**Product**
A desktop gripper arm, sold as a kit. It has three powered motions (swing, lift, grip) and its own controls.

**Who needs it and why**
- Beginners, school clubs and hobby programmers who want to build a small robot and then program it.
- They work on a crowded desk and need to see what each joint does.

**Goals**
- The arm works from its own controls and display, without a computer.
- Owners can swap the control and display electronics by hand, without tools.
- The kit includes a practice object to pick up.

**Targets**
- Payload: 15 g anywhere in the arm's reach, without tipping.
- Picks a loose object about 20 mm across off the desk, at least 70 mm from the swing axis.
- Swing and lift: at least 80 degrees each.
- Joint speed: 250 degrees per second, unloaded.
- Standing area, with controls and internal wiring but without the outstretched arm or the supply cable: 80 x 120 mm at most.
- Mass: 200 g at most.

**Constraints**
- Stands loose on the desk, with no clamp or suction cup.
- Powered from one USB-C supply, 5 V and 3 A. Unplugging it stops the arm.
- Indoor use, 10 to 35 °C, in short sessions.
- The owner builds it with one hex key and one small cross-head screwdriver, without glue. Circuit boards arrive soldered.

**Volume and maker**
- 300 kits a year.
- The maker is a small workshop that prints plastic parts and has circuit boards made.
- Its printers have 0.4 mm nozzles. It has no moulds and no machine tools beyond a hand press.

**Design reasoning**

**What the arm has to resist**

The elbow carries the static load. I estimate 21 g for the forearm with its motor and 12 g for the claw. With 15 g of payload the moment is 9.81 x (0.015 x 75 + 0.012 x 48 + 0.021 x 18) = 20 N mm, or 0.02 N m. The swing axis is vertical and carries only inertia. Two cases are harder: tipping, because the base is light and loose, and a stalled motor, which loads the plastic far more than the payload does.

**Decisions**

1. **Three hobby servos of the 13 g size.** Each gives 0.15 N m and holds its own driver and position sensor. Steppers would need drivers, homing switches and more mass on the arm.

2. **A 2:1 gear stage at every joint.** Mounting each link straight on a servo's output is simpler, but the output's small bush then takes every knock. With gears, the link turns on its own printed pivot. A 16-tooth pinion on a 32-tooth sector turns the servo's 180 degrees and 600 degrees/s into 90 degrees and 300 degrees/s, with 0.30 N m at stall. Lifting the empty forearm and claw takes 0.01 N m, and I estimate as much again for friction. That leaves 300 x (1 - 0.02 / 0.30) = 280 degrees/s. A servo geared for 500 degrees/s has more torque, but would give just 250 before friction. At 3:1 the joint would have only 60 degrees and 200 degrees/s, and miss both targets.

3. **Module 0.8 teeth.** A tooth is 1.18 mm thick at the pitch line, about three beads from a 0.4 mm nozzle. At stall the tooth force is 0.15 N m / 6.4 mm = 23 N. The narrowest mesh, at the gripper, is 5.2 mm wide, so root stress is 23 / (5.2 x 0.8 x 0.295) = 19 MPa. PLA takes about 45 MPa.

4. **The controller is the front of the base.** A separate control box would take its weight away from where it holds the arm down. The 55 mm board lies at 25 degrees on two wedge legs and faces the user. The front end of the shoulder servo tucks in under its high edge.

5. **A foot, not ballast.** The arm reaches away from the user, so the base tips backwards. The turret has a 3 mm foot that ends 18.8 mm behind the swing axis. A toe on each side reaches 39 mm to the left, where the offset forearm hangs out further, and 34 mm to the right. The toes are there for dead stops: the controller ramps moves at 1500 degrees/s², but owners write their own programs and can leave the ramp out. Without toes the centre of mass would be only 4 mm inside the edge at the far right and about 8 mm at the far left, and the arm would tip at the far right when swing and lift both stop dead from full speed. With them it stays about 20 mm inside. At 300 degrees/s the loaded arm holds 0.5 x 0.00039 kg m² x (5.24 rad/s)² = 5.4 mJ. To go over, the 180 g with its centre 37 mm up would have to rise √(37² + 20²) - 37 = 5.1 mm, which takes 9 mJ. The base may rock, but it settles back. A steel weight could also hold the arm down, but it is another part to buy and fit. The legs and turret are printed solid instead, so their own plastic is the counterweight.

6. **A long spindle at the shoulder.** The sector has an 8 mm spindle that runs about 26 mm deep in a column. With 0.3 mm of clearance it can tilt 0.3 / 26 rad, or 0.7 degrees, about 1 mm at the jaws. A short pin would rock more in the same clearance.

7. **Servos inside the links.** The upper arm and forearm are frames round their servos, with 1.1 mm side walls. That wall is too thin to carry the elbow alone, so gussets tie the elbow boss to the thicker foot and head of the frame. At stall, bending at the root of the 7 mm elbow pin is about 25 N x 12.2 mm / 33.7 mm³ = 9 MPa.

8. **The elbow's travel is set by the desk.** It runs from 51 degrees below level to 39 above. At the bottom, the pads meet an object 15 mm above the desk and 82 mm from the swing axis. The tips clear the desk by about 5 mm, which leaves room for play in the joints.

9. **One servo for both jaws.** A second gripper servo would add 13 g out on the forearm, nearly the whole payload. The pinion drives the left jaw and the left jaw drives the right, through equal gears 25.6 mm apart. The pads are round, so contact stays on their ribs as the jaws swing.

10. **Springs cut into the jaws.** A rigid jaw would stall its servo on every object. Six slots from alternate edges let each finger bend. At full stall the pads would press with 4.5 N, and the 1.95 mm strips between slots would see 4.5 x 25 / 3.8 = 30 MPa before any notch effect. The controller therefore stops closing at 0.3 A, which gives about 1.7 N and 11 MPa. Holding 15 g needs about 0.25 N at a friction of 0.3.

**Making 300 a year without moulds**

- **Structure, gears and cube:** filament-printed PLA. It is stiff, also in a 35 °C room, and prints accurately. It softens at about 55 °C, so a hot car is out.
- **Print direction:** gears and jaws lie flat, so the nozzle traces each tooth and spring. The turret and the spindle stand upright, so both running faces print round.
- **Pinion bore:** the servo's 21-tooth spline is finer than a bead. A steel copy is pressed into the printed hole to cut it.
- **Pivots:** 0.3 mm of clearance on the diameter. Each pin ends in a neck, so its screw tightens on the neck and leaves 0.2 mm of end play.
- **Boards:** FR4. The controller has four layers.
- **Bought:** servos, nine M3 x 8 button screws, the servos' small screws, encoder, knob, display, switches and connectors.

**Power and leads**

- Four ports with the same contacts take the encoder, servo, display and keypad modules. Servo current has its own two-pin connector, apart from the 3.3 V ports.
- Three stalled servos draw 2.4 A, and the 3.3 V rail up to 0.6 A.
- The gripper lead passes under a strap on the upper arm. All three leads cross under the board and leave through a scoop in the left leg. The longest run uses 290 mm of a 300 mm lead.

**Building it, and taking it apart**

1. Slide the legs' dovetails sideways into the turret.
2. Fit the shoulder servo. Its pinion goes on after the ear screws, because it covers one of them. The same holds for the other two servos.
3. Screw the upper arm to its gear, through the hole in the arm's top. Lower the spindle into the column and fit its screw from below.
4. Fit the elbow servo. Its lower ear screw is 6 mm long, as an 8 mm one would hit the head of the shoulder screw.
5. Add the forearm, gripper servo and claw, each meshed at mid travel. Thread each lead through ahead of its servo.
6. Screw down the controller, which also locks the legs. Plug in the modules and servos.

Service runs in reverse. The shoulder screw can be reached only with the elbow servo out.

**Check against the brief**

| Target | Verdict |
|---|---|
| 15 g without tipping | To be tested; by the sum in decision 5 the arm doesn't go over even when swing and lift stop dead. Elbow torque is ample: 0.02 N m needed, 0.10 continuous. The centre of mass is estimated about 20 mm inside the edge at worst |
| Pick-up at 70 mm | Met: 82 mm |
| 80 degrees of swing and lift | Met: 90 each |
| 250 degrees/s | Met: about 280 by the sum in decision 2, with friction estimated |
| 80 x 120 mm | Met: about 75 x 100 with lead loops |
| 200 g | To be weighed: about 167 g with the base printed solid |
| 5 V, 3 A | To be tested: 3.0 A with all servos stalled and the 3.3 V rail at its limit, so there is no margin. The controller opens the servos' switch on a stall; its trip level must be set to keep the total below 3 A |
| Module swap by hand | Met: modules plug in |
| Two hand tools, no glue | Met: a 2 mm hex key turns all nine M3 screws, a cross-head driver the servos' screws |
| Works without a computer | Not shown: the processor, keys, encoder and display are there, but the control program isn't in the model yet and has to be written and tried |
| Practice object | Met: a 19.5 mm cube |
| 300 kits a year | Open: the printer hours per kit have to be added up |
| 10 to 35 °C | To be tested: PLA has about 20 °C in hand, but loaded servos warm the thin frames round them. If these come near 55 °C in a 35 °C room, they need a more heat-resistant plastic |

**Weak spots still open**

- The jaw springs rely on the current limit, which an owner's program can leave out. Before release, the stress at full stall must be worked out with the notches at the slot ends, and the strips widened if PLA can't bear it.
- There is no stop button; the USB plug is the stop. It cuts the drives, but there is no brake: whether the unpowered elbow holds 0.02 N m or sinks must be measured, and a sinking one needs a brake or a counterspring.

design.py (build123d, millimetres) builds the pieces and their assembly, and ends with product, the parts list, where each made piece names the folder of its shop programs. Part 1 of 2:

FILE: design.py
"""A three-axis desktop arm with printed links, three micro servos and a controller with four plug-in modules."""
import math

from build123d import *


SHOULDER_POSE, ELBOW_POSE, JAW_POSE = 1.5, 2.5, 30
TRAVEL = 90  # a servo's 180 degrees through 16 : 32 teeth
ELBOW_LOW = -51  # the pads reach a cube on the table, and the tips clear the table with all play taken up

# Gears
MODULE, PRESSURE_ANGLE, BACKLASH = 0.8, 20, 0.15
PINION_TEETH, WHEEL_TEETH = 16, 32
RATIO = WHEEL_TEETH / PINION_TEETH
TOOTH_STEP = 360 / WHEEL_TEETH
CENTRES = MODULE * (PINION_TEETH + WHEEL_TEETH) / 2
SECTOR_TEETH = 17  # half a wheel
GEAR_T = 6

# Printed fits and holes
RUN = 0.3  # on the diameter of a pivot
FLOAT = 0.1  # end play at each face of a pivot
PUSH = 0.2  # across keys, rails, pegs and tongues
LEAD_IN, LAYER = 0.4, 0.2
M3_PILOT, M3_CLEAR, M3_HEAD_ROOM = 2.5, 3.4, 6.2
LEG_PILOT = 2.7  # wider, so that the screw doesn't split the 5 mm leg
M3_DEPTH = 7.6
EAR_PILOT, EAR_DEPTH, EAR_POINT = 1.6, 6.2, 1.4
WEB, END_GAP = 1.2, 0.3  # under the head of a pivot screw, and from there to the end of the journal
NECK_D, NECK_BORE = 4.7, 3.1  # each journal's neck stands through the web: the screw tightens on it and leaves the link free
NECK_H = END_GAP + WEB + FLOAT

# Screws: ISO 7380 M3 and the servos' own. They form their own thread in the print.
M3_D, M3_HEAD_D, M3_HEAD_H, M3_KEY = 3, 5.7, 1.65, 2
M3_L = 8
EAR_SCREW_D, EAR_SCREW_L, EAR_HEAD_D = 2, 8, 4.6
SHORT_SCREW_L = 6  # the elbow servo's lower one ends short of the shoulder screw's head
HORN_SCREW_D, HORN_SCREW_L, HORN_HEAD_D, HORN_HEAD_H = 2, 5, 4, 1.6

# Micro servo, 13 g size: z = 0 under the ears, the output on the z axis, the lead at +x
SERVO_L, SERVO_W = 22.8, 12.2
SERVO_UP, SERVO_DOWN = 6.8, 15.9
SERVO_NOSE = 6.1  # from the output to the near end
SERVO_MID = SERVO_NOSE - SERVO_L / 2
EAR_SPAN, EAR_T, EAR_PITCH = 32.3, 2.5, 28
EAR_XS = (SERVO_MID - EAR_PITCH / 2, SERVO_MID + EAR_PITCH / 2)
COLLAR_D, COLLAR_H, IDLER_D, IDLER_X = 11.6, 4, 5.6, -6.6
SPLINE_D, SPLINE_ROOT_D, SPLINE_TEETH, SPLINE_TOP = 4.8, 4.3, 21, 13.8  # 21-tooth micro servo spline
SERVO_FLOOR_T = 3
CASE_SCREWS = [(SERVO_MID + s * (SERVO_L / 2 - 1.4), s * (SERVO_W / 2 - 1.4)) for s in (-1, 1)]
LEAD_Z = -12
WIRE, BEND = 1.2, 5  # a lead's thickness, and its radius where it leaves a servo
WINDOW_L, WINDOW_W = SERVO_L + WIRE, SERVO_W + 0.4  # the lead passes folded against the case
FRAME = 14.8  # across the walls round a servo
LEAD_WAY, LEAD_NOTCH_H = 4.6, 3  # notches for the leads

# Pinion
PINION_Z = 11.1  # its underside over the servo's ears
HORN_SEAT = 1.2  # the bore is broached to all 21 teeth of the spline, size for size; the horn screw clamps its floor on the spline's end
HORN_CLEAR, HORN_HEAD_ROOM = 2.4, 4.6  # the counterbore prints up to 0.2 small, and still clears the head wherever the shank sits

# Controller: u across, v up the slope, w off its underside
SLOPE = 25
BOARD_Y, BOARD_Z = 26.3, 26.6
BOARD_SIZE, BOARD_R, PCB_T = 55, 3.5, 1.6
BOARD_HOLE, BOARD_HOLE_AT = 3.2, 24
BOARD_SCREWS = [(-BOARD_HOLE_AT, -BOARD_HOLE_AT), (BOARD_HOLE_AT, -BOARD_HOLE_AT), (BOARD_HOLE_AT, BOARD_HOLE_AT)]
BOARD_PEG = (-BOARD_HOLE_AT, BOARD_HOLE_AT)  # the fourth corner sits on a peg
PORT_AT = 12
PORTS = {"Encoder": (-PORT_AT, PORT_AT, 180), "Servo": (-PORT_AT, -PORT_AT, 180), "Display": (PORT_AT, -PORT_AT, 0), "Keypad": (PORT_AT, PORT_AT, 0)}
BUTTON_V, BUTTON_US = -25.5, (-17.2, 0, 17.2)  # boot, and the empty lands for user and reset
USB_V, USB_W, USB_H, USB_L = -25.3, 8.94, 3.26, 7.3  # USB Type-C receptacle
USB_LEGS = [(s * 4.32, v, length) for s in (-1, 1) for v, length in ((3.13, 1.7), (-1.05, 1.2))]
BUS_PLUG_U, BUS_PLUG_V = -14.5, -24.4  # JST SH socket for the I2C bus

# Headers and sockets, 2.54 mm pitch with 0.64 mm square pins
PITCH, PIN, PIN_HOLE = 2.54, 0.64, 1
PIN_OUT, PIN_TAIL, MODULE_PIN_OUT = 6, 2.8, 4.5
PORT_PINS, ROW_AT = 5, 9
SOCKET_H, SOCKET_FOOT = 6, 2.4
SLEEVE, GRIP = 1.3, 0.62  # a contact and the opening that grips a pin
PLUG_H = 14

# Modules
MODULE_SIZE, MODULE_CORNER = 22, 1
MODULE_HOLE, MODULE_HOLE_AT = 2.6, 9
DISPLAY_EXTRA, BACKLIGHT_PAD = 7, (10.4, ROW_AT)
MODULE_W = PCB_T + SOCKET_H + PITCH
SERVO_HEADER_US = (-5, 0, 5)
POWER_PINS, POWER_AT = 2, (8.4, -3.8)  # the servo module's own 5 V and return, apart from the 3.3 V ports
KEY_AT = 5.2
KEYS = [(0, KEY_AT, 0), (-KEY_AT, 0, 90), (0, 0, 0), (KEY_AT, 0, 90), (0, -KEY_AT, 0)]
SWITCH_L, SWITCH_W, SWITCH_BODY_H, SWITCH_H, SWITCH_STROKE = 4.2, 3.2, 1.7, 2.5, 0.2
PANEL_L, PANEL_W, PANEL_T, PANEL_U, PANEL_LEDGE = 28, 13.5, 1.6, 3.7, 3.4
TAIL_W, TAIL_T, TAIL_END = 9.8, 0.15, -2
ENCODER_W, ENCODER_H, BUSH_D, BUSH_TOP = 11.8, 4.2, 6.8, 7.8
ENCODER_PINS = {"A": (7.5, -2.5), "C": (7.5, 0), "B": (7.5, 2.5), "S1": (-7, 2.5), "S2": (-7, -2.5)}  # EC11 pattern
ENCODER_LUG_AT, ENCODER_LUG_SLOT = 5.6, (2.8, 1.5)
SHAFT_D, SHAFT_FLAT, SHAFT_TOP = 6, 4.5, 16  # 6 mm D shaft
KNOB_Z, KNOB_H, KNOB_D, KNOB_RIBS = 8.5, 8.5, 8.8, 18

# Legs
BASE_W, LEG_T, LEG_L = 53, 5, 54
LEG_FRONT_H, LEG_REAR_H, LEG_EDGE = 16, 40.3, 0.4
SEAT_V, LIP_H = BOARD_SIZE / 2 + 0.2, 1.2
SCOOP_V, SCOOP_DEPTH, SCOOP_Y, SCOOP_R = -20, 10.6, 45.2, 5
RECESS_Y, RECESS_Z, RECESS_H, RECESS_DEPTH = 9.5, 1.2, 5.6, 1  # in the inner face, ahead of the crossmember
SCOOP_WALL = 1.6  # the right leg is thinned to this where the leads come in
RAIL_YS, RAIL_L, RAIL_NECK, RAIL_HEAD, RAIL_H, RAIL_R = (26, 48), 10, 3.6, 7.6, 4, 0.6  # dovetails

# Turret
BEAM_X, BEAM_FRONT, BEAM_H = BASE_W / 2 - LEG_T, 16, 22  # the crossmember fills the room between the legs up to their scoops
TROUGH_Z, FLANK_END = 12, 68  # it is lower on the right, for the leads, and runs on along the servo on the left
FOOT_T, FOOT_END, FOOT_R = 3, 99, 2
FOOT_KNEE, FOOT_LEFT, FOOT_RIGHT = 66, -39, 34  # a toe on each side holds the arm when swing and lift stop dead; their fronts slant clear of the legs
SHOULDER_SERVO_Y = 61
SHOULDER_Y = SHOULDER_SERVO_Y + CENTRES
COLUMN_H = 29.8
GEAR_Z = COLUMN_H + FLOAT
DECK_Z = GEAR_Z - PINION_Z
DECK_REAR = 72
COLUMN_D = 12
SPINDLE_D = 8  # the shoulder gear's spindle runs in the whole height of the column
SOLE_RECESS = 2  # for the head of the screw that keeps it in
TUNNEL_LEFT, TUNNEL_RIGHT, TUNNEL_END, TUNNEL_H = -5.8, 2.6, 74.2, 8.6  # the lead leaves backward
DOOR_W, DOOR_H = 5.6, 8.2  # then to the left, where its plug passes straight through
KEY_W, KEY_H, KEY_Y, KEY_TAPER = 3.6, 2.4, -5, 15  # the shoulder screw draws the upper arm's tapered key tight into the gear

# Upper arm: z = 0 on the shoulder gear
ARM_Z = GEAR_Z + GEAR_T
ARM_W, ARM_H, ARM_R = 14, 33, 3
WINDOW_Z = 17
ELBOW_SERVO_Z = WINDOW_Z - SERVO_MID
ELBOW_Z = 21
ELBOW_Y = math.sqrt(CENTRES**2 - (ELBOW_SERVO_Z - ELBOW_Z) ** 2)
HUB_R = 7
GUSSET_UNDER, GUSSET_OVER = 6, 2.5  # they tie the elbow boss to the frame's foot and head, past the window's thin wall
ACCESS_D = 7
ARM_SOLE = 1.6  # under the head of the shoulder screw
ELBOW_PIN_D = 7
STRAP_W, STRAP_T, STRAP_END = 3, 1, 19

# Forearm: the origin on the elbow axis, y along it
FOREARM_X, FOREARM_L = -16.2, 35
FOREARM_LEFT, FOREARM_RIGHT = FOREARM_X - FRAME / 2, FOREARM_X + FRAME / 2
ELBOW_GEAR_T = 5.5
GRIP_SERVO_Y = 23.7
TONGUE_L, TONGUE_STEP, TONGUE_TOP = 4.6, 1, 3  # its top slopes, so that the seat prints without support
CLAW_SCREW_Z = -1  # passes under the servo's ear screw

# Claw body
JAW_SPAN = MODULE * WHEEL_TEETH
JAW_BEARING = 30  # of the left pivot, seen from the pinion
CLAW_X = FOREARM_X - CENTRES * math.sin(math.radians(JAW_BEARING)) + JAW_SPAN / 2
JAW_Y = GRIP_SERVO_Y + CENTRES * math.cos(math.radians(JAW_BEARING))
JAW_Z = 18.9
CLAW_W, CLAW_L, CLAW_R = 34.6, 10, 2
CLAW_KNEE, CLAW_FOOT, CLAW_FOOT_W, CLAW_FOOT_L = 8, -4.4, 27.6, 6
JAW_PIN_D = 6

# Jaw: the origin on its pivot, its arm along y, x outward
JAW_OUTER, JAW_INNER = 2.5, -4.5
JAW_ROOT_OUT, JAW_ROOT_IN, JAW_KNEE_OUT, JAW_KNEE_IN = 4.7, 6.5, 24, 21.7
JAW_TIP, JAW_NOTCH = (-19.2, 37.7), (-11.4, 26)
PAD_CENTRE, PAD_R, PAD_HEEL = (-10.2, 31.6), 10.6, 243
PAD_RIBS, PAD_RIB_FIRST, PAD_RIB_STEP = 8, 160, 10.5
GROOVE_R, GROOVE_DEPTH, GROOVE_STOP = 0.65, 0.3, 0.6  # the grooves end under the top face
JAW_BACK_R, JAW_CORNER_R = 25, 0.8
SLOTS, SLOT_FIRST, SLOT_PITCH, SLOT_W, SLOT_L = 6, 8, 2.25, 0.3, 4.7  # the outer slots close when a finger is bent too far
SLOT_MOUTH = 0.9
RIGHT_FIRST_TOOTH, END_TOOTH = 165, 6  # degrees; the left sector ends in a broad tooth
JAW_SQUEEZE = 4  # degrees past the touch of the pads: takes up the play of two meshes and bends the fingers to about 1.5 N
GRIP_Y = 72  # middle of the pads along the forearm

# Practice cube
CUBE, CUBE_EDGE, CUBE_HOLLOW = 19.5, 1.2, 18
CUBE_HOLE, CUBE_MOUTH, CUBE_SINK = 12, 15.4, 95
CUBE_AT, CUBE_TURN = (59, 63.5), -23

UP = (Align.CENTER, Align.CENTER, Align.MIN)
DOWN = (Align.CENTER, Align.CENTER, Align.MAX)


def polar(radius, degrees, centre=(0, 0)):
    return centre[0] + radius * math.cos(math.radians(degrees)), centre[1] + radius * math.sin(math.radians(degrees))


def root_radius(teeth):
    return MODULE * (teeth / 2 - 1.25)


def half_tooth(teeth, radius):
    """Half the angle that an involute tooth takes up at this radius, in degrees."""
    alpha, pitch_r = math.radians(PRESSURE_ANGLE), MODULE * teeth / 2
    roll = math.acos(min(1, pitch_r * math.cos(alpha) / radius))
    return math.degrees((math.pi * MODULE - BACKLASH) / 4 / pitch_r + math.tan(alpha) - alpha - math.tan(roll) + roll)


def gear_face(teeth, first, count):
    """A toothed wheel, or the sector that carries count teeth from the angle first on."""
    pitch_r, root_r = MODULE * teeth / 2, root_radius(teeth)
    radii = (root_r, pitch_r * math.cos(math.radians(PRESSURE_ANGLE)), pitch_r, pitch_r + MODULE)
    with BuildSketch(mode=Mode.PRIVATE) as gear:
        with BuildLine():
            flanks = [[polar(r, first + k * 360 / teeth + side * half_tooth(teeth, r)) for r in radii] for k in range(count) for side in (-1, 1)]
            for flank in flanks:
                Line(*flank[:2])
                ThreePointArc(*flank[1:])
            for rising, falling in zip(flanks[::2], flanks[1::2]):
                Line(rising[-1], falling[-1])
            for falling, rising in zip(flanks[1::2], flanks[2::2] + flanks[:1] * (count == teeth)):
                RadiusArc(falling[0], rising[0], -root_r)
            if count < teeth:
                Line(flanks[-1][0], flanks[0][0])
        make_face()
    return gear.sketch


def spline_outline():
    """The corners of the servo's serration."""
    step = 360 / SPLINE_TEETH
    corners = ((SPLINE_ROOT_D, -0.4), (SPLINE_D, -0.1), (SPLINE_D, 0.1), (SPLINE_ROOT_D, 0.4))
    return [polar(d / 2, (k + share) * step) for k in range(SPLINE_TEETH) for d, share in corners]


def jaw_spread(gap):
    """The angle of the jaws at which their pads stand this far apart."""
    return math.degrees(math.atan2(-PAD_CENTRE[0], PAD_CENTRE[1]) - math.asin(((JAW_SPAN - gap) / 2 - PAD_R) / math.hypot(*PAD_CENTRE)))


def pin_row(count):
    return [((k - (count - 1) / 2) * PITCH, 0) for k in range(count)]


def on_slope(v, w):
    """y and z of a point that is given along and off the controller's underside."""
    return polar(w, SLOPE + 90, polar(v, SLOPE, (BOARD_Y, BOARD_Z)))


def scoop_floor(y):
    """The height of the legs' scoops, which run along the controller."""
    start = on_slope(SCOOP_V, -SCOOP_DEPTH)
    return start[1] + (y - start[0]) * math.tan(math.radians(SLOPE))


def pivot_pin(diameter, length):
    """A printed pin along z, with a lead-in."""
    with BuildPart(mode=Mode.PRIVATE) as pin:
        Cylinder(diameter / 2, length, align=UP)
        chamfer(pin.edges().sort_by(Axis.Z)[-1], LEAD_IN)
    return pin.part


def bore(diameter, depth):
    """The room of a hole that runs from z = 0 downward, with a lead-in at its mouth."""
    with BuildPart(mode=Mode.PRIVATE) as room:
        Cylinder(diameter / 2, depth, align=DOWN)
        Cone(diameter / 2, diameter / 2 + LEAD_IN, LEAD_IN, align=DOWN)
    return room.part


def journal(diameter, length):
    """A pivot that hangs from the seat of its screw at z = 0: first the neck, then the running face."""
    with BuildPart(mode=Mode.PRIVATE) as pivot:
        with Locations((0, 0, -length)):
            add(pivot_pin(diameter, length - NECK_H))
        Cylinder(NECK_D / 2, NECK_H, align=DOWN)
    return pivot.part


def journal_room(diameter, length):
    """The bearing for a journal, from its mouth at z = 0 down and through the web."""
    with BuildPart(mode=Mode.PRIVATE) as room:
        add(bore(diameter + RUN, length - WEB))
        with Locations((0, 0, WEB - length)):
            add(bore(NECK_D + RUN, WEB))
    return room.part


def servo_room(depth):
    """The window for a servo and the pilots for its ear screws, in the servo's coordinates."""
    with BuildPart(mode=Mode.PRIVATE) as room:
        with Locations((SERVO_MID, 0)):
            Box(WINDOW_L, WINDOW_W, depth, align=DOWN)
        with BuildSketch(Plane.XY.offset(-0.3)):
            with Locations((SERVO_MID, 0)):
                Rectangle(WINDOW_L, WINDOW_W)
        extrude(amount=0.3, taper=-30)
        with Locations(*[(x, 0) for x in EAR_XS]):
            Cylinder(EAR_PILOT / 2, EAR_DEPTH - EAR_POINT, align=DOWN)
            with Locations((0, 0, -EAR_DEPTH)):
                Cone(EAR_PILOT / 4, EAR_PILOT / 2, EAR_POINT, align=UP)
    return room.part


# Where the units sit
BOARD = Pos(0, BOARD_Y, BOARD_Z) * Rot(SLOPE, 0, 0)
SHOULDER_SERVO = Pos(0, SHOULDER_SERVO_Y, DECK_Z) * Rot(0, 0, 90)
ELBOW_SERVO = Plane((-ARM_W / 2, 0, ELBOW_SERVO_Z), x_dir=(0, 0, 1), z_dir=(-1, 0, 0)).location
GRIP_SERVO = Pos(FOREARM_X, GRIP_SERVO_Y, HUB_R) * Rot(0, 0, 90)
LEFTWARD, FORWARD = Rot(0, -90, 0), Rot(-90, 0, 0)


def rails(side, play=0.0):
    """Two dovetails that slide sideways into the crossmember; the controller, screwed to both legs, keeps them in."""
    with BuildPart(mode=Mode.PRIVATE) as dovetails:
        with BuildSketch(Plane.YZ.offset(side * BEAM_X)) as ends:
            with Locations(*[(y, 0) for y in RAIL_YS]):
                Polygon((-RAIL_NECK / 2, 0), (RAIL_NECK / 2, 0), (RAIL_HEAD / 2, RAIL_H), (-RAIL_HEAD / 2, RAIL_H), align=None)
            if play:
                offset(amount=play / 2, kind=Kind.INTERSECTION)
            else:
                fillet(ends.vertices().group_by(Axis.Y)[-1], RAIL_R)
        extrude(amount=-side * (RAIL_L + 2 * play))
        if not play:
            chamfer(dovetails.edges().group_by(Axis.X)[0 if side > 0 else -1], LEAD_IN)
    return dovetails.part


def key_face(depth):
    """The end of the upper arm's key, and of its groove in the shoulder gear."""
    with BuildSketch(mode=Mode.PRIVATE) as key:
        with Locations((KEY_Y, 0)):
            Trapezoid(KEY_W, depth, 90 - KEY_TAPER, rotation=180, align=(Align.CENTER, Align.MIN))
    return key.sketch


def leg(side):
    """A wedge leg: side 1 is the right one, -1 the left."""
    scoop_start = on_slope(SCOOP_V, -SCOOP_DEPTH)
    scoop_end = (SCOOP_Y, scoop_floor(SCOOP_Y))
    seat_start = (SCOOP_Y, BOARD_Z + (SCOOP_Y - BOARD_Y) * math.tan(math.radians(SLOPE)))
    with BuildPart() as wedge:
        with BuildSketch(Plane.YZ.offset(side * (BASE_W - LEG_T) / 2)) as outline:
            Polygon((0, 0), (LEG_L, 0), (LEG_L, LEG_REAR_H), on_slope(SEAT_V, LIP_H), on_slope(SEAT_V, 0), seat_start, scoop_end, scoop_start,
                    on_slope(SCOOP_V, 0), on_slope(-SEAT_V, 0), on_slope(-SEAT_V, LIP_H), (0, LEG_FRONT_H), align=None)
            fillet([outline.vertices().sort_by_distance(at)[0] for at in (scoop_start, scoop_end)], SCOOP_R)
        extrude(amount=LEG_T / 2, both=True)
        chamfer(wedge.edges().filter_by(Axis.Z).group_by(Axis.Y)[0] + wedge.edges().filter_by(Axis.Z).group_by(Axis.Y)[-1], LEG_EDGE)
        with BuildSketch(Plane.YZ.offset(side * BEAM_X)):
            with Locations((RECESS_Y, RECESS_Z)):
                Rectangle(BEAM_FRONT - RECESS_Y, RECESS_H, align=(Align.MIN, Align.MIN))
        extrude(amount=side * RECESS_DEPTH, mode=Mode.SUBTRACT)
        if side > 0:
            with Locations((BEAM_X, SCOOP_Y, TROUGH_Z)):
                Box(LEG_T - SCOOP_WALL, SCOOP_Y - BEAM_FRONT, seat_start[1] - TROUGH_Z, align=(Align.MIN, Align.MAX, Align.MIN), mode=Mode.SUBTRACT)
        add(rails(side))
        with Locations(*[BOARD * Pos(u, v) for u, v in BOARD_SCREWS if u * side > 0]):
            Hole(LEG_PILOT / 2, M3_DEPTH)
        if BOARD_PEG[0] * side > 0:
            with Locations(BOARD * Pos(*BOARD_PEG)):
                add(pivot_pin(BOARD_HOLE - PUSH, PCB_T + LEAD_IN))
    return wedge.part


def make_left_leg():
    return leg(-1)


def make_right_leg():
    return leg(1)


def make_turret():
    """Crossmember, foot, pocket of the shoulder servo and the column that the arm turns in."""
    knee = BEAM_FRONT + (BEAM_H - scoop_floor(BEAM_FRONT)) / math.tan(math.radians(SLOPE))
    with BuildPart() as turret:
        with BuildSketch(Plane.YZ):
            Polygon((BEAM_FRONT, 0), (FLANK_END, 0), (FLANK_END, BEAM_H), (knee, BEAM_H), (BEAM_FRONT, scoop_floor(BEAM_FRONT)), align=None)
        extrude(amount=BEAM_X, both=True)
        for x, y, z in ((-FRAME / 2, BEAM_FRONT, DECK_Z), (FRAME / 2, BEAM_FRONT, TROUGH_Z), (FRAME / 2, LEG_L, 0)):  # deck, trough and the leads' way in
            with Locations((x, y, z)):
                Box(BASE_W, FLANK_END, BEAM_H, align=Align.MIN, mode=Mode.SUBTRACT)
        with BuildSketch():
            Polygon((-FRAME / 2, LEG_L), (FRAME / 2, LEG_L), (FRAME / 2, DECK_REAR), (COLUMN_D / 2, SHOULDER_Y), (-COLUMN_D / 2, SHOULDER_Y), (-FRAME / 2, DECK_REAR), align=None)
        extrude(amount=DECK_Z)
        with BuildSketch() as foot:
            Polygon((-BEAM_X, LEG_L), (BEAM_X, LEG_L), (FOOT_RIGHT, FOOT_KNEE), (FOOT_RIGHT, FOOT_END), (FOOT_LEFT, FOOT_END), (FOOT_LEFT, FOOT_KNEE), align=None)
            fillet(foot.vertices().filter_by(lambda corner: corner.Y > LEG_L + FOOT_R), FOOT_R)
        extrude(amount=FOOT_T)
        with Locations((0, SHOULDER_Y)):
            Cylinder(COLUMN_D / 2, COLUMN_H, align=UP)
            Cylinder(M3_HEAD_ROOM / 2, SOLE_RECESS, align=UP, mode=Mode.SUBTRACT)
            with Locations((0, 0, COLUMN_H)):
                add(journal_room(SPINDLE_D, COLUMN_H - SOLE_RECESS), mode=Mode.SUBTRACT)
        for layers, length in enumerate((M3_HEAD_ROOM, NECK_D + RUN), 1):  # two layers bridge the screw's recess, one across the other
            with BuildSketch(Plane.XY.offset(SOLE_RECESS)):
                with Locations((0, SHOULDER_Y)):
                    Circle(M3_HEAD_ROOM / 2)
                    Rectangle(length, NECK_D + RUN, mode=Mode.INTERSECT)
            extrude(amount=layers * LAYER, mode=Mode.SUBTRACT)
        with Locations(SHOULDER_SERVO):
            add(servo_room(DECK_Z), mode=Mode.SUBTRACT)  # open below, so that a deeper servo fits too
        with Locations((TUNNEL_RIGHT, TUNNEL_END, FOOT_T)):
            for size in ((TUNNEL_RIGHT - TUNNEL_LEFT, TUNNEL_END - SHOULDER_SERVO_Y, TUNNEL_H), (FRAME, DOOR_W, DOOR_H)):
                Box(*size, align=(Align.MAX, Align.MAX, Align.MIN), mode=Mode.SUBTRACT)
        for side in (-1, 1):
            add(rails(side, PUSH), mode=Mode.SUBTRACT)
    return turret.part


def make_shoulder_gear():
    """Sector and spindle in one; the upper arm is screwed down on it."""
    length = GEAR_Z - SOLE_RECESS + FLOAT
    with BuildPart() as gear:
        with BuildSketch():
            add(gear_face(WHEEL_TEETH, 180, SECTOR_TEETH))
            Circle(COLUMN_D / 2)
        extrude(amount=GEAR_T)
        Cone(SPINDLE_D / 2, SPINDLE_D / 2 + LEAD_IN, LEAD_IN, align=DOWN)  # eases the spindle's root
        with Locations(Pos(0, 0, -length) * Rot(180, 0, 0)):
            add(journal(SPINDLE_D, length))
            CounterBoreHole(M3_PILOT / 2, NECK_BORE / 2, NECK_H, NECK_H + M3_DEPTH)
        with Locations((0, 0, GEAR_T)):
            Hole(M3_PILOT / 2, M3_DEPTH)
        with BuildSketch(Plane.YZ):
            with Locations((0, GEAR_T)):
                add(key_face(KEY_H + LEAD_IN))
        extrude(amount=(ARM_W + PUSH) / 2, both=True, mode=Mode.SUBTRACT)
    return gear.part


def make_upper_arm():
    """A frame round the elbow servo, with the elbow boss behind it and a strap for the gripper's lead."""
    boss_left = FOREARM_RIGHT + FLOAT
    with BuildPart() as arm:
        with BuildSketch(Plane.YZ) as side:
            Rectangle(FRAME, ARM_H, align=(Align.CENTER, Align.MIN))
            fillet([side.vertices().sort_by_distance(at)[0] for at in ((-FRAME / 2, ARM_H), (FRAME / 2, 0))], ARM_R)
            with Locations((0, ELBOW_Z)):
                Rectangle(ELBOW_Y, 2 * HUB_R, align=(Align.MIN, Align.CENTER))
            with Locations((ELBOW_Y, ELBOW_Z)):
                Circle(HUB_R)
            Polygon((FRAME / 2, ARM_R), (FRAME / 2 + GUSSET_UNDER, ELBOW_Z - HUB_R), (FRAME / 2 + GUSSET_OVER, ELBOW_Z + HUB_R), (FRAME / 2, ELBOW_Z + HUB_R + GUSSET_OVER), align=None)
            add(key_face(KEY_H))
        extrude(amount=ARM_W / 2, both=True)
        with BuildSketch(Plane.YZ.offset(ARM_W / 2)) as strap:
            with Locations((FRAME / 2, ARM_H)):
                Rectangle(STRAP_END - FRAME / 2, ARM_H - ELBOW_Z, align=(Align.MIN, Align.MAX))
            fillet(strap.vertices().sort_by_distance((STRAP_END, ARM_H))[0], 2 * STRAP_T)
            with Locations((FRAME / 2, ELBOW_Z + HUB_R)):
                Rectangle(STRAP_END - STRAP_T - FRAME / 2, ARM_H - STRAP_T - ELBOW_Z - HUB_R, align=(Align.MIN, Align.MIN), mode=Mode.SUBTRACT)
            fillet(strap.vertices().sort_by_distance((STRAP_END - STRAP_T, ARM_H - STRAP_T))[0], STRAP_T)
        extrude(amount=-STRAP_W)
        with Locations(Pos(boss_left, ELBOW_Y, ELBOW_Z) * LEFTWARD):
            Cylinder(HUB_R - 0.1, -boss_left, align=DOWN)
        with Locations(Pos(FOREARM_LEFT - FLOAT, ELBOW_Y, ELBOW_Z) * LEFTWARD):
            add(journal(ELBOW_PIN_D, FRAME + 2 * FLOAT))
            CounterBoreHole(M3_PILOT / 2, NECK_BORE / 2, NECK_H, NECK_H + M3_DEPTH)
        with Locations(ELBOW_SERVO):
            add(servo_room(ARM_W), mode=Mode.SUBTRACT)
        with Locations((0, 0, WINDOW_Z + SERVO_L / 2)):
            Box(ARM_W / 2, LEAD_WAY, WIRE + PUSH, align=(Align.MIN, Align.CENTER, Align.MIN), mode=Mode.SUBTRACT)  # notch for the lead
        with Locations((0, 0, WINDOW_Z)):
            Cylinder(ACCESS_D / 2, ARM_H, align=UP, mode=Mode.SUBTRACT)  # the driver reaches the shoulder screw through it
            CounterBoreHole(M3_CLEAR / 2, M3_HEAD_ROOM / 2, WINDOW_Z - ARM_SOLE, WINDOW_Z)
    return arm.part


def tongue_face():
    """The side of the forearm's tongue, and of its seat in the claw body."""
    end = FOREARM_L + TONGUE_L
    with BuildSketch(mode=Mode.PRIVATE) as tongue:
        Polygon((FOREARM_L, -HUB_R), (end - LEAD_IN, -HUB_R), (end, LEAD_IN - HUB_R), (end, TONGUE_TOP), (FOREARM_L, HUB_R), align=None)
    return tongue.sketch


def make_forearm():
    """A frame round the gripper servo, with the elbow sector on its left side and a tongue for the claw."""
    with BuildPart() as forearm:
        with BuildSketch(Plane.YZ.offset(FOREARM_LEFT)):
            Circle(HUB_R)
            Rectangle(FOREARM_L, 2 * HUB_R, align=(Align.MIN, Align.CENTER))
        extrude(amount=FRAME)
        with BuildSketch(Plane.YZ.offset(FOREARM_LEFT)):
            add(gear_face(WHEEL_TEETH, 90, SECTOR_TEETH))
        extrude(amount=ELBOW_GEAR_T)
        with BuildSketch(Plane.YZ.offset(FOREARM_LEFT)):
            add(tongue_face())
        extrude(amount=FRAME - TONGUE_STEP)
        with Locations(GRIP_SERVO):
            add(servo_room(2 * HUB_R), mode=Mode.SUBTRACT)
        with Locations((FOREARM_X, GRIP_SERVO_Y + SERVO_NOSE, -HUB_R)):
            Box(LEAD_WAY, FOREARM_L - GRIP_SERVO_Y - SERVO_NOSE, LEAD_NOTCH_H, align=(Align.CENTER, Align.MIN, Align.MIN), mode=Mode.SUBTRACT)  # notch for the lead
        with Locations(Pos(FOREARM_RIGHT, 0, 0) * Rot(0, 90, 0)):
            add(journal_room(ELBOW_PIN_D, FRAME), mode=Mode.SUBTRACT)
        with Locations(Pos(FOREARM_X, FOREARM_L + TONGUE_L, CLAW_SCREW_Z) * FORWARD):
            Hole(M3_PILOT / 2, M3_DEPTH)
    return forearm.part


def make_claw_body():
    """Carries the two jaw pins; in the forearm's coordinates."""
    rear = (Align.CENTER, Align.MIN)
    with BuildPart() as body:
        for z, width, length in ((CLAW_FOOT, CLAW_FOOT_W, CLAW_FOOT_L), (CLAW_KNEE, CLAW_W, CLAW_L), (JAW_Z - FLOAT, CLAW_W, CLAW_L)):
            with BuildSketch(Plane.XY.offset(z)):
                with Locations((CLAW_X, FOREARM_L)):
                    RectangleRounded(width, length, CLAW_R, align=rear)
        loft(ruled=True)
        with Locations(*[(CLAW_X + side * JAW_SPAN / 2, JAW_Y, JAW_Z + GEAR_T + FLOAT) for side in (-1, 1)]):
            add(journal(JAW_PIN_D, GEAR_T + 2 * FLOAT))
            CounterBoreHole(M3_PILOT / 2, NECK_BORE / 2, NECK_H, NECK_H + M3_DEPTH)
        with BuildSketch(Plane.YZ.offset(FOREARM_LEFT - PUSH / 2)):
            add(tongue_face())
        extrude(amount=FRAME - TONGUE_STEP + PUSH, mode=Mode.SUBTRACT)
        with Locations(Pos(FOREARM_X, FOREARM_L + CLAW_L, CLAW_SCREW_Z) * FORWARD):
            CounterBoreHole(M3_CLEAR / 2, M3_HEAD_ROOM / 2, CLAW_L - TONGUE_L - WEB, CLAW_L)
    return body.part


def jaw(first, count, hand):
    """Sector, slotted spring arm and ribbed finger; hand -1 gives the left one."""
    root_r, tip_r, last = root_radius(WHEEL_TEETH), MODULE * (WHEEL_TEETH / 2 + 1), first + (count - 1) * TOOTH_STEP
    start = polar(root_r, first - half_tooth(WHEEL_TEETH, root_r))
    ends = [polar(root_r, last + half_tooth(WHEEL_TEETH, root_r))]
    if hand < 0:
        ends = [polar(root_r, last), polar(tip_r, last - half_tooth(WHEEL_TEETH, tip_r)), polar(tip_r, last + END_TOOTH)]
    heel = polar(PAD_R, PAD_HEEL, PAD_CENTRE)
    with BuildPart() as part:
        with BuildSketch() as plan:
            with BuildLine():
                RadiusArc(ends[-1], (JAW_OUTER, JAW_ROOT_OUT), JAW_BACK_R)
                Polyline((JAW_OUTER, JAW_ROOT_OUT), (JAW_OUTER, JAW_KNEE_OUT), JAW_TIP)
                ThreePointArc(JAW_TIP, polar(PAD_R, 190, PAD_CENTRE), heel)
                Polyline(heel, JAW_NOTCH, (JAW_INNER, JAW_KNEE_IN), (JAW_INNER, JAW_ROOT_IN), start, *ends)
            make_face()
            corners = (JAW_TIP, heel, JAW_NOTCH, (JAW_OUTER, JAW_KNEE_OUT), (JAW_INNER, JAW_KNEE_IN), (JAW_INNER, JAW_ROOT_IN), (JAW_OUTER, JAW_ROOT_OUT))
            fillet([plan.vertices().sort_by_distance(at)[0] for at in corners], JAW_CORNER_R)
            add(gear_face(WHEEL_TEETH, first, count))
            with Locations(*[(JAW_OUTER if k % 2 else JAW_INNER, SLOT_FIRST + k * SLOT_PITCH) for k in range(SLOTS)]):
                SlotOverall(2 * SLOT_L, SLOT_W, mode=Mode.SUBTRACT)
                RegularPolygon(SLOT_MOUTH / 2, 4, mode=Mode.SUBTRACT)
            if hand < 0:
                mirror(about=Plane.YZ, mode=Mode.REPLACE)
        extrude(amount=GEAR_T, dir=(0, 0, 1))
        grooves = [polar(PAD_R + GROOVE_R - GROOVE_DEPTH, PAD_RIB_FIRST + k * PAD_RIB_STEP, PAD_CENTRE) for k in range(PAD_RIBS)]
        with Locations(*[(hand * x, y) for x, y in grooves]):
            Cylinder(GROOVE_R, GEAR_T - GROOVE_STOP, align=UP, mode=Mode.SUBTRACT)
        with Locations(Rot(180, 0, 0)):
            add(journal_room(JAW_PIN_D, GEAR_T), mode=Mode.SUBTRACT)
    return part.part


def make_right_jaw():
    return jaw(RIGHT_FIRST_TOOTH, SECTOR_TEETH, 1)


def make_left_jaw():
    return jaw(RIGHT_FIRST_TOOTH - TOOTH_STEP / 2, SECTOR_TEETH + 1, -1)


def make_pinion():
    with BuildPart() as pinion:
        with BuildSketch():
            add(gear_face(PINION_TEETH, 0, PINION_TEETH))
        extrude(amount=GEAR_T)
        with BuildSketch():
            Polygon(*spline_outline(), align=None)
        extrude(amount=SPLINE_TOP - PINION_Z, mode=Mode.SUBTRACT)
        Cone(SPLINE_D / 2 + LEAD_IN / 2, SPLINE_D / 2 - LEAD_IN, LEAD_IN * 1.5, align=UP, mode=Mode.SUBTRACT)
        with Locations((0, 0, GEAR_T)):
            CounterBoreHole(HORN_CLEAR / 2, HORN_HEAD_ROOM / 2, HORN_SEAT)
    return pinion.part


def make_cube():
    with BuildPart() as cube:
        Box(CUBE, CUBE, CUBE, align=UP)
        chamfer(cube.edges(), CUBE_EDGE)
        with Locations(*[Plane(face) for face in cube.faces().sort_by(SortBy.AREA)[-6:]]):
            CounterSinkHole(CUBE_HOLE / 2, CUBE_MOUTH / 2, CUBE / 2, CUBE_SINK)
        with Locations((0, 0, CUBE / 2)):
            Sphere(CUBE_HOLLOW / 2, mode=Mode.SUBTRACT)
    return cube.part


def make_controller_board():
    with BuildPart() as board:
        with BuildSketch():
            RectangleRounded(BOARD_SIZE, BOARD_SIZE, BOARD_R)
            with Locations(*BOARD_SCREWS, BOARD_PEG):
                Circle(BOARD_HOLE / 2, mode=Mode.SUBTRACT)
            for u, v, length in USB_LEGS:
                with Locations((u, USB_V + v)):
                    SlotOverall(length, 0.6, rotation=90, mode=Mode.SUBTRACT)
        extrude(amount=PCB_T)
    return board.part


def module_holes(extra=0):
    return [(u, v) for u in (-MODULE_HOLE_AT, MODULE_HOLE_AT + extra) for v in (-MODULE_HOLE_AT, MODULE_HOLE_AT)]


def module_board(pins=(), lugs=(), extra=0):
    """A plug-in module: two rows of five pins and four corner holes."""
    with BuildPart() as board:
        with BuildSketch() as outline:
            with Locations((extra / 2, 0)):
                Rectangle(MODULE_SIZE + extra, MODULE_SIZE)
            chamfer(outline.vertices(), MODULE_CORNER)
            with Locations(*module_holes(extra)):
                Circle(MODULE_HOLE / 2, mode=Mode.SUBTRACT)
            with Locations(*[(u, v) for u, _ in pin_row(PORT_PINS) for v in (-ROW_AT, ROW_AT)], *pins):
                Circle(PIN_HOLE / 2, mode=Mode.SUBTRACT)
            for lug in lugs:
                with Locations(lug):
                    SlotOverall(*ENCODER_LUG_SLOT, mode=Mode.SUBTRACT)
        extrude(amount=PCB_T)
    return board.part


def make_encoder_board():
    return module_board(ENCODER_PINS.values(), [(0, -ENCODER_LUG_AT), (0, ENCODER_LUG_AT)])


def make_servo_board():
    power = [(POWER_AT[0], POWER_AT[1] + v) for v, _ in pin_row(POWER_PINS)]
    return module_board([(u, v) for u in SERVO_HEADER_US for v, _ in pin_row(3)] + power)


def make_display_board():
    return module_board([BACKLIGHT_PAD], extra=DISPLAY_EXTRA)


def make_keypad_board():
    return module_board()


# Bought units
def make_servo_case():
    with BuildPart() as case:
        with BuildSketch(Plane.XY.offset(-SERVO_DOWN)):
            with Locations((SERVO_MID, 0)):
                RectangleRounded(SERVO_L, SERVO_W, 0.8)
        extrude(amount=SERVO_DOWN + SERVO_UP)
        chamfer(case.edges().group_by(Axis.Z)[0] + case.edges().group_by(Axis.Z)[-1], 0.5)
        for z in (SERVO_FLOOR_T - SERVO_DOWN, -1):  # seams between floor, middle and lid
            with BuildSketch(Plane.XY.offset(z)):
                with Locations((SERVO_MID, 0)):
                    Rectangle(SERVO_L + 1, SERVO_W + 1)
                    RectangleRounded(SERVO_L - 0.4, SERVO_W - 0.4, 0.6, mode=Mode.SUBTRACT)
            extrude(amount=0.2, mode=Mode.SUBTRACT)
        with BuildSketch():
            with Locations((SERVO_MID, 0)):
                RectangleRounded(EAR_SPAN, SERVO_W, 1)
                with GridLocations(EAR_SPAN, 0, 2, 1):
                    Rectangle(EAR_SPAN - EAR_PITCH, 1.1, mode=Mode.SUBTRACT)
                with GridLocations(EAR_PITCH, 0, 2, 1):
                    Circle(EAR_SCREW_D / 2 + 0.1, mode=Mode.SUBTRACT)
        extrude(amount=EAR_T)
        with BuildSketch(Plane.XY.offset(SERVO_UP - 1)):
            Circle(COLLAR_D / 2)
            with Locations((IDLER_X, 0)):
                Circle(IDLER_D / 2)
        extrude(amount=COLLAR_H + 1)
        chamfer(case.edges().group_by(Axis.Z)[-1], 0.3)
        with Locations((0, 0, SERVO_UP + COLLAR_H)):
            Hole(SPLINE_D / 2 + 0.05, 3)
        with Locations((SERVO_MID - 7, 0, SERVO_UP)):
            Hole(1.6, 0.2)  # over the motor's shaft
            Cylinder(0.7, 0.2, align=DOWN)
        with Locations(*[(x, y, 1.2 - SERVO_DOWN) for x, y in CASE_SCREWS]):
            Box(3, 3, 2, align=DOWN, mode=Mode.SUBTRACT)
        with Locations((SERVO_MID, 0, -SERVO_DOWN)):
            Hole(1.5, 0.4)
            with Locations((0, 0, 0.1)):
                Cylinder(0.4, 0.3, align=UP)  # gate mark
    return case.part


def make_servo_case_screws():
    with BuildPart() as heads:
        with Locations(*[(x, y, 1.2 - SERVO_DOWN) for x, y in CASE_SCREWS]):
            Cylinder(1.1, 1, align=DOWN)
        fillet(heads.edges().group_by(Axis.Z)[0], 0.4)
        with Locations(*[Pos(x, y, 0.2 - SERVO_DOWN) * Rot(0, 0, turn) for x, y in CASE_SCREWS for turn in (0, 90)]):
            Box(1.3, 0.35, 1, mode=Mode.SUBTRACT)
    return heads.part


def make_servo_output():
    with BuildPart() as output:
        with BuildSketch(Plane.XY.offset(SPLINE_TOP)):
            Polygon(*spline_outline(), align=None)
        extrude(amount=SERVO_UP + COLLAR_H - SPLINE_TOP)
        with Locations((0, 0, SERVO_UP + COLLAR_H)):
            Cylinder(SPLINE_D / 2, 2.95, align=DOWN)
        with Locations((0, 0, SPLINE_TOP)):
            Hole(HORN_SCREW_D / 2, 4)
    return output.part


def cross_recess(width, depth):
    with BuildPart(mode=Mode.PRIVATE) as recess:
        Cone(0.3, width / 2, depth, align=DOWN)
        with BuildSketch():
            Rectangle(width, 0.55)
            Rectangle(0.55, width)
        extrude(amount=-depth, mode=Mode.INTERSECT)
    return recess.part


def make_button_screw():
    with BuildPart() as screw:
        with BuildSketch(Plane.XZ):
            with BuildLine():
                Polyline((1.4, M3_HEAD_H), (0, M3_HEAD_H), (0, -M3_L), (M3_D / 2 - 0.35, -M3_L), (M3_D / 2, 0.35 - M3_L), (M3_D / 2, 0), (M3_HEAD_D / 2, 0), (M3_HEAD_D / 2, 0.3))
                RadiusArc((M3_HEAD_D / 2, 0.3), (1.4, M3_HEAD_H), -3.2)
            make_face()
        revolve()
        with BuildSketch(Plane.XY.offset(M3_HEAD_H)):
            RegularPolygon(M3_KEY / 2, 6, major_radius=False)
        extrude(amount=-1.2, mode=Mode.SUBTRACT)
    return screw.part


def tapping_screw(length):
    with BuildPart() as screw:
        with BuildSketch(Plane.XZ):
            with BuildLine():
                Polyline((1.1, 1.6), (0, 1.6), (0, -length), (0.2, -length), (EAR_SCREW_D / 2, length / 5 - length), (EAR_SCREW_D / 2, 0), (EAR_HEAD_D / 2, 0), (EAR_HEAD_D / 2, 0.4), (1.8, 0.5))
                RadiusArc((1.8, 0.5), (1.1, 1.6), -1.4)
            make_face()
        revolve()
        with Locations((0, 0, 1.6)):
            add(cross_recess(2.1, 1.1), mode=Mode.SUBTRACT)
    return screw.part


def make_ear_screw():
    return tapping_screw(EAR_SCREW_L)


def make_short_ear_screw():
    return tapping_screw(SHORT_SCREW_L)


def make_horn_screw():
    with BuildPart() as screw:
        Cylinder(HORN_HEAD_D / 2, HORN_HEAD_H, align=UP)
        fillet(screw.edges().sort_by(Axis.Z)[-1], 0.6)
        Cylinder(HORN_SCREW_D / 2, HORN_SCREW_L, align=DOWN)
        chamfer(screw.edges().sort_by(Axis.Z)[0], 0.25)
        with Locations((0, 0, HORN_HEAD_H)):
            add(cross_recess(2.2, 1.1), mode=Mode.SUBTRACT)
    return screw.part


def header_bar(count):
    with BuildPart() as bar:
        with BuildSketch():
            Rectangle(count * PITCH, PITCH)
            with GridLocations(PITCH, PITCH, count + 1, 2):
                Rectangle(0.5, 0.5, rotation=45, mode=Mode.SUBTRACT)
            with Locations(*pin_row(count)):
                Rectangle(PIN, PIN, mode=Mode.SUBTRACT)
        extrude(amount=PITCH)
    return bar.part


def header_pins(count, out):
    with BuildPart() as pins:
        with BuildSketch(Plane.XY.offset(-PIN_TAIL)):
            with Locations(*pin_row(count)):
                Rectangle(PIN, PIN)
        extrude(amount=PIN_TAIL + PITCH + out)
        chamfer(pins.edges().group_by(Axis.Z)[0] + pins.edges().group_by(Axis.Z)[-1], 0.2)
    return pins.part


def make_module_header_bar():
    return header_bar(PORT_PINS)


def make_module_header_pins():
    return header_pins(PORT_PINS, MODULE_PIN_OUT)


def make_servo_header_bar():
    return header_bar(3)


def make_servo_header_pins():
    return header_pins(3, PIN_OUT)


def make_power_header_bar():
    return header_bar(POWER_PINS)


def make_power_header_pins():
    return header_pins(POWER_PINS, MODULE_PIN_OUT)


def socket_housing(count):
    with BuildPart() as strip:
        with BuildSketch(Plane.XY.offset(0.3)):
            Rectangle(count * PITCH, 2.5)
            with Locations(*pin_row(count)):
                Rectangle(SLEEVE, SLEEVE, mode=Mode.SUBTRACT)
        extrude(amount=SOCKET_H - 0.3)
    return strip.part


def socket_sleeves(count):
    with BuildPart() as contacts:
        with Locations(*pin_row(count)):
            Box(SLEEVE, SLEEVE, SOCKET_H - 0.4, align=UP)
            Box(0.6, SOCKET_FOOT, 0.3, align=(Align.CENTER, Align.MIN, Align.MIN))
            with Locations((0, 0, 1)):
                Box(GRIP, GRIP, SOCKET_H, align=UP, mode=Mode.SUBTRACT)
    return contacts.part


def make_port_socket_strip():
    return socket_housing(PORT_PINS)


def make_port_socket_contacts():
    return socket_sleeves(PORT_PINS)


def make_power_socket_strip():
    return socket_housing(POWER_PINS)


def make_power_socket_contacts():
    return socket_sleeves(POWER_PINS)


def make_servo_plug():
    with BuildPart() as plug:
        Box(3 * PITCH + 0.2, PITCH, PLUG_H, align=UP)
        chamfer(plug.edges().filter_by(Axis.Z).group_by(Axis.Y)[0], 0.4)  # the key of a JR plug
        with Locations(*pin_row(3)):
            Box(SLEEVE, SLEEVE, PLUG_H, align=UP, mode=Mode.SUBTRACT)
            with Locations((0, 0, PLUG_H)):
                Box(1.8, 1.8, 2.5, align=DOWN, mode=Mode.SUBTRACT)
            with Locations((0, PITCH / 2, 5)):
                Box(1.5, 0.8, 3, mode=Mode.SUBTRACT)  # windows of the contacts' latches
    return plug.part


def make_servo_plug_contacts():
    with BuildPart() as contacts:
        with Locations(*[(u, v, 0.5) for u, v in pin_row(3)]):
            Box(SLEEVE, SLEEVE, PLUG_H - 1.5, align=UP)
            Box(GRIP, GRIP, PIN_OUT, align=UP, mode=Mode.SUBTRACT)
    return contacts.part

def make_switch_body():
    with BuildPart() as body:
        Box(SWITCH_L, SWITCH_W, SWITCH_BODY_H, align=UP)
        chamfer(body.edges().filter_by(Axis.Z), 0.3)
        with GridLocations(SWITCH_L, 2.15, 2, 2):
            Box(0.6, 0.5, 0.8, align=UP)  # J leads
        with BuildSketch(Plane.XY.offset(SWITCH_BODY_H)):
            SlotOverall(3.1, 2.5)
        extrude(amount=-0.6 - SWITCH_STROKE, mode=Mode.SUBTRACT)
    return body.part


def make_switch_button():
    with BuildPart() as button:
        with BuildSketch(Plane.XY.offset(SWITCH_BODY_H - 0.6)):
            SlotOverall(3, 2.4)
        extrude(amount=SWITCH_H - SWITCH_BODY_H + 0.6)
        fillet(button.edges().group_by(Axis.Z)[-1], 0.2)
    return button.part


def make_encoder_body():
    with BuildPart() as body:
        Box(ENCODER_W, ENCODER_W, ENCODER_H, align=UP)
        chamfer(body.edges().filter_by(Axis.Z), 0.9)
        with BuildSketch(Plane.XY.offset(ENCODER_H - 1.8)):
            Rectangle(ENCODER_W, ENCODER_W)
            RectangleRounded(ENCODER_W - 0.5, ENCODER_W - 0.5, 1.5, mode=Mode.SUBTRACT)
        extrude(amount=-0.3, mode=Mode.SUBTRACT)  # seam between base and cap
        with Locations((0, 0, ENCODER_H)):
            with GridLocations(0, ENCODER_W - 0.2, 1, 2):
                Box(8.4, 0.8, ENCODER_H - 0.6, align=DOWN)  # cheeks of the frame
                Box(2.6, 1.6, 0.8, align=DOWN, mode=Mode.SUBTRACT)
            Cylinder(4.6, 0.3, align=UP)
            Box(2.2, ENCODER_W - 1.8, 0.3, align=UP)  # lugs that locate the bush
            Cylinder(BUSH_D / 2 + 0.4, 0.6, align=UP)
            Cylinder(BUSH_D / 2, BUSH_TOP - ENCODER_H, align=UP)
        with GridLocations(0, 2 * ENCODER_LUG_AT, 1, 2):
            Box(2, 0.5, PIN_TAIL, align=DOWN)
        for u, v in ENCODER_PINS.values():
            with Locations((u, v, 2)):
                Box(0.3, 0.8, 2 + PIN_TAIL, align=DOWN)
                Box(2, 0.8, 0.3, align=(Align.MAX if u > 0 else Align.MIN, Align.CENTER, Align.MAX))
        with Locations((0, 0, BUSH_TOP)):
            Hole(SHAFT_D / 2 + 0.03, BUSH_TOP - 1.5)
    return body.part


def make_encoder_shaft():
    with BuildPart() as shaft:
        with Locations((0, 0, 1.55)):
            Cylinder(SHAFT_D / 2, SHAFT_TOP - 1.55, align=UP)
        chamfer(shaft.edges().sort_by(Axis.Z)[-1], LEAD_IN)
        with Locations((0, SHAFT_FLAT, KNOB_Z)):
            Box(SHAFT_D, SHAFT_D, KNOB_H, align=UP, mode=Mode.SUBTRACT)
    return shaft.part


def make_knob():
    with BuildPart() as knob:
        Cone(KNOB_D / 2, KNOB_D / 2 - 0.2, KNOB_H, align=UP)
        with PolarLocations(KNOB_D / 2, KNOB_RIBS):
            Box(0.8, 0.8, KNOB_H, rotation=(0, 0, 45), align=UP, mode=Mode.SUBTRACT)
        with BuildSketch():
            Circle(SHAFT_D / 2 - 0.01)
            with Locations((0, SHAFT_FLAT - 0.01)):
                Rectangle(SHAFT_D, SHAFT_D, mode=Mode.SUBTRACT)
        extrude(amount=SHAFT_TOP - KNOB_Z, mode=Mode.SUBTRACT)
        Hole(1.1)
        with Locations((0, 0, KNOB_H)):
            with PolarLocations(2.9, 2, 90):
                Box(1.4, 0.5, 0.8, mode=Mode.SUBTRACT)
            with Locations((2.9, 0)):
                Hole(0.75, 0.3)  # finger mark
    return knob.part


def make_display_panel():
    """Glass on its backlight; the flex tail wraps round the board's left edge."""
    left, edge = PANEL_U - PANEL_L / 2, -MODULE_SIZE / 2
    with BuildPart() as panel:
        with Locations((PANEL_U, 0)):
            Box(PANEL_L, PANEL_W, PANEL_T - 0.4, align=UP)
        with Locations((PANEL_U + PANEL_LEDGE / 2 - 0.2, 0)):
            Box(PANEL_L - PANEL_LEDGE - 0.4, PANEL_W - 0.8, PANEL_T, align=UP)
        with BuildSketch(Plane.XZ) as tail:
            with Locations((edge - 0.6, -PCB_T - TAIL_T)):
                Rectangle(TAIL_END - edge + 0.6, PCB_T + TAIL_T + 1, align=(Align.MIN, Align.MIN))
            fillet(tail.vertices().group_by(Axis.X)[0], 0.8)
            with Locations((edge - 0.3, -PCB_T)):
                Rectangle(PANEL_L, PCB_T + 0.7, align=(Align.MIN, Align.MIN), mode=Mode.SUBTRACT)
        extrude(amount=TAIL_W / 2, both=True)
    return panel.part


def make_display_seal():
    with BuildPart() as seal:
        with Locations((PANEL_U - PANEL_L / 2 + PANEL_LEDGE / 2 + 0.2, 0, PANEL_T - 0.4)):
            Box(PANEL_LEDGE - 0.6, PANEL_W - 0.8, 0.35, align=UP)
    return seal.part


def make_usb_socket():
    """Hangs under the controller with its mouth toward -y."""
    with BuildPart() as socket:
        with BuildSketch(Plane.XZ):
            with Locations((0, -USB_H / 2)):
                RectangleRounded(USB_W, USB_H, 1.3)
        extrude(amount=USB_L / 2, both=True)
        with BuildSketch(Plane.XZ.offset(USB_L / 2)):
            with Locations((0, -USB_H / 2)):
                SlotOverall(8.34, 2.56)
                Rectangle(6.69, 0.7, mode=Mode.SUBTRACT)
        extrude(amount=-6.2, mode=Mode.SUBTRACT)
        with Locations(*[(u, v, -USB_H / 2) for u, v, _ in USB_LEGS]):
            Box(0.3, 0.8, USB_H / 2 + PCB_T - 0.3, align=UP)
    return socket.part


def make_bus_socket():
    with BuildPart() as socket:
        with Locations((0, -0.45)):
            Box(6, 4.25, 2.9, align=DOWN)
        with Locations((0, -1.3, -0.6)):
            Box(5, 3, 1.8, align=DOWN, mode=Mode.SUBTRACT)
    return socket.part


def mesh_turn(line, tooth):
    """The turn of a pinion that lies in the direction line from a wheel with a tooth at the angle tooth."""
    return line + 180 + 180 / PINION_TEETH - RATIO * (tooth - line)


def xyz(place, *at):
    return [round(v, 3) for v in (place * Pos(*at)).position]


def way(place, *toward):
    return [round(v, 5) for v in ((place * Pos(*toward)).position - place.position).normalized()]


def flat_lead(*runs):
    """The brown, red and orange wires of a servo's lead. A run is a body, its frame and its stations;
    a station is a point on the red wire, the side that the brown one lies on and, at the ends, the heading."""
    stations = [(body, *(Vector(f(frame, *v)) for f, v in zip((xyz, way, way), station))) for body, frame, *rest in runs for station in rest]
    wires = {finish: [] for finish in ("#4a2626 rubber", "#d81e28 rubber", "#f09030 rubber")}
    for k, (body, at, side, *heading) in enumerate(stations):
        ahead = heading[0] if heading else ((stations[k + 1][1] - at).normalized() + (at - stations[k - 1][1]).normalized()).normalized()
        across = (side - ahead * side.dot(ahead)).normalized() * (PITCH if k == len(stations) - 1 else WIRE)
        for offset, through in zip((1, 0, -1), wires.values()):
            through.append([body, [round(v, 2) for v in at + across * offset], [round(v, 3) for v in ahead]])
    return [{"d": WIRE, "finish": finish, "through": through} for finish, through in wires.items()]


if __name__ == "__main__":
    upper = Pos(0, SHOULDER_Y, ARM_Z) * Rot(0, 0, SHOULDER_POSE)
    fore = upper * Pos(0, ELBOW_Y, ELBOW_Z) * Rot(ELBOW_POSE, 0, 0)
    left_jaw = fore * Pos(CLAW_X - JAW_SPAN / 2, JAW_Y, JAW_Z) * Rot(0, 0, JAW_POSE)
    right_jaw = fore * Pos(CLAW_X + JAW_SPAN / 2, JAW_Y, JAW_Z) * Rot(0, 0, -JAW_POSE)
    servos = [SHOULDER_SERVO, upper * ELBOW_SERVO, fore * GRIP_SERVO]
    turns = [mesh_turn(180, SHOULDER_POSE + 180),
             mesh_turn(-math.degrees(math.atan2(ELBOW_Y, ELBOW_SERVO_Z - ELBOW_Z)), -ELBOW_POSE),
             mesh_turn(JAW_BEARING - 180, JAW_POSE + 90 - RIGHT_FIRST_TOOTH + TOOTH_STEP / 2)]
    outputs = [servo * Rot(0, 0, turn) for servo, turn in zip(servos, turns)]
    board_top = BOARD * Pos(0, 0, PCB_T)
    modules = {name: BOARD * Pos(u, v, MODULE_W) * Rot(0, 0, turn) for name, (u, v, turn) in PORTS.items()}
    tops = {name: place * Pos(0, 0, PCB_T) for name, place in modules.items()}
    sockets = [board_top * Pos(u, v + row) * Rot(0, 0, 0 if v > 0 else 180) for u, v, _ in PORTS.values() for row in (ROW_AT, -ROW_AT)]
    headers = [place * Pos(0, row) * Rot(180, 0, 0) for place in modules.values() for row in (ROW_AT, -ROW_AT)]
    channels = [tops["Servo"] * Pos(u, 0) * Rot(0, 0, -90) for u in SERVO_HEADER_US]
    ears = [place * Pos(x, 0, EAR_T) for place in servos for x in EAR_XS]
    short_ear = ears.pop(2)
    power = modules["Servo"] * Pos(*POWER_AT) * Rot(0, 0, 90)
    power_header, power_socket = power * Rot(180, 0, 0), power * Pos(0, 0, PCB_T - MODULE_W)
    switches = [tops["Keypad"] * Pos(u, v) * Rot(0, 0, turn) for u, v, turn in KEYS] + [board_top * Pos(BUTTON_US[0], BUTTON_V)]

    button_screw, ear_screw, horn_screw, pinion = make_button_screw(), make_ear_screw(), make_horn_screw(), make_pinion()
    servo_case, servo_output, case_screws = make_servo_case(), make_servo_output(), make_servo_case_screws()
    socket_strip, socket_contacts = make_port_socket_strip(), make_port_socket_contacts()
    module_bar, module_pins = make_module_header_bar(), make_module_header_pins()
    servo_bar, servo_pins = make_servo_header_bar(), make_servo_header_pins()
    servo_plug, plug_contacts = make_servo_plug(), make_servo_plug_contacts()
    switch_body, switch_button = make_switch_body(), make_switch_button()

    assembly = Compound(children=[
        Location() * make_turret(),  # Turret-1
        Location() * make_left_leg(),  # Left leg-1
        Location() * make_right_leg(),  # Right leg-1
        upper * Pos(0, 0, -GEAR_T) * make_shoulder_gear(),  # Shoulder gear-1
        upper * make_upper_arm(),  # Upper arm-1
        fore * make_forearm(),  # Forearm-1
        fore * make_claw_body(),  # Claw body-1
        left_jaw * make_left_jaw(),  # Left jaw-1
        right_jaw * make_right_jaw(),  # Right jaw-1
        *[place * servo_case for place in servos],  # Servo case
        *[place * case_screws for place in servos],  # Servo case screws
        *[place * servo_output for place in outputs],  # Servo output
        *[place * Pos(0, 0, PINION_Z) * pinion for place in outputs],  # Pinion
        *[place * Pos(0, 0, PINION_Z + GEAR_T - HORN_SEAT) * horn_screw for place in outputs],  # Horn screw
        *[place * ear_screw for place in ears],  # Ear screw
        short_ear * make_short_ear_screw(),  # Short ear screw-1
        upper * Pos(0, 0, ARM_SOLE) * button_screw,  # Button screw-1
        fore * Pos(FOREARM_LEFT - FLOAT, 0, 0) * LEFTWARD * button_screw,  # Button screw-2
        fore * Pos(FOREARM_X, FOREARM_L + TONGUE_L + WEB, CLAW_SCREW_Z) * FORWARD * button_screw,  # Button screw-3
        *[place * Pos(0, 0, GEAR_T + FLOAT) * button_screw for place in (left_jaw, right_jaw)],  # Button screw
        *[board_top * Pos(u, v) * button_screw for u, v in BOARD_SCREWS],  # Button screw
        Pos(0, SHOULDER_Y, SOLE_RECESS - FLOAT) * Rot(180, 0, 0) * button_screw,  # Button screw-9
        BOARD * make_controller_board(),  # Controller board-1
        BOARD * Pos(0, USB_V) * make_usb_socket(),  # USB socket-1
        BOARD * Pos(BUS_PLUG_U, BUS_PLUG_V) * make_bus_socket(),  # Bus socket-1
        *[place * socket_strip for place in sockets],  # Port socket strip
        *[place * socket_contacts for place in sockets],  # Port socket contacts
        power_socket * make_power_socket_strip(),  # Power socket strip-1
        power_socket * make_power_socket_contacts(),  # Power socket contacts-1
        modules["Encoder"] * make_encoder_board(),  # Encoder board-1
        modules["Servo"] * make_servo_board(),  # Servo board-1
        modules["Display"] * make_display_board(),  # Display board-1
        modules["Keypad"] * make_keypad_board(),  # Keypad board-1
        *[place * module_bar for place in headers],  # Module header bar
        *[place * module_pins for place in headers],  # Module header pins
        power_header * make_power_header_bar(),  # Power header bar-1
        power_header * make_power_header_pins(),  # Power header pins-1
        *[place * servo_bar for place in channels],  # Servo header bar
        *[place * servo_pins for place in channels],  # Servo header pins
        *[place * Pos(0, 0, PITCH) * servo_plug for place in channels],  # Servo plug
        *[place * Pos(0, 0, PITCH) * plug_contacts for place in channels],  # Servo plug contacts
        *[place * switch_body for place in switches],  # Switch body
        *[place * switch_button for place in switches],  # Switch button
        tops["Encoder"] * make_encoder_body(),  # Encoder body-1
        tops["Encoder"] * make_encoder_shaft(),  # Encoder shaft-1
        tops["Encoder"] * Pos(0, 0, KNOB_Z) * make_knob(),  # Knob-1
        tops["Display"] * make_display_panel(),  # Display panel-1
        tops["Display"] * make_display_seal(),  # Display seal-1
        Pos(*CUBE_AT) * Rot(0, 0, CUBE_TURN) * make_cube(),  # Cube-1
    ])

    def copies(name, *numbers):
        return [f"{name}-{n}" for n in numbers]

    def printed(name, finish="#dcdcd6 plastic"):
        return {name: {"folder": name.lower().replace(" ", "_"), "material": "PLA", "finish": finish}}
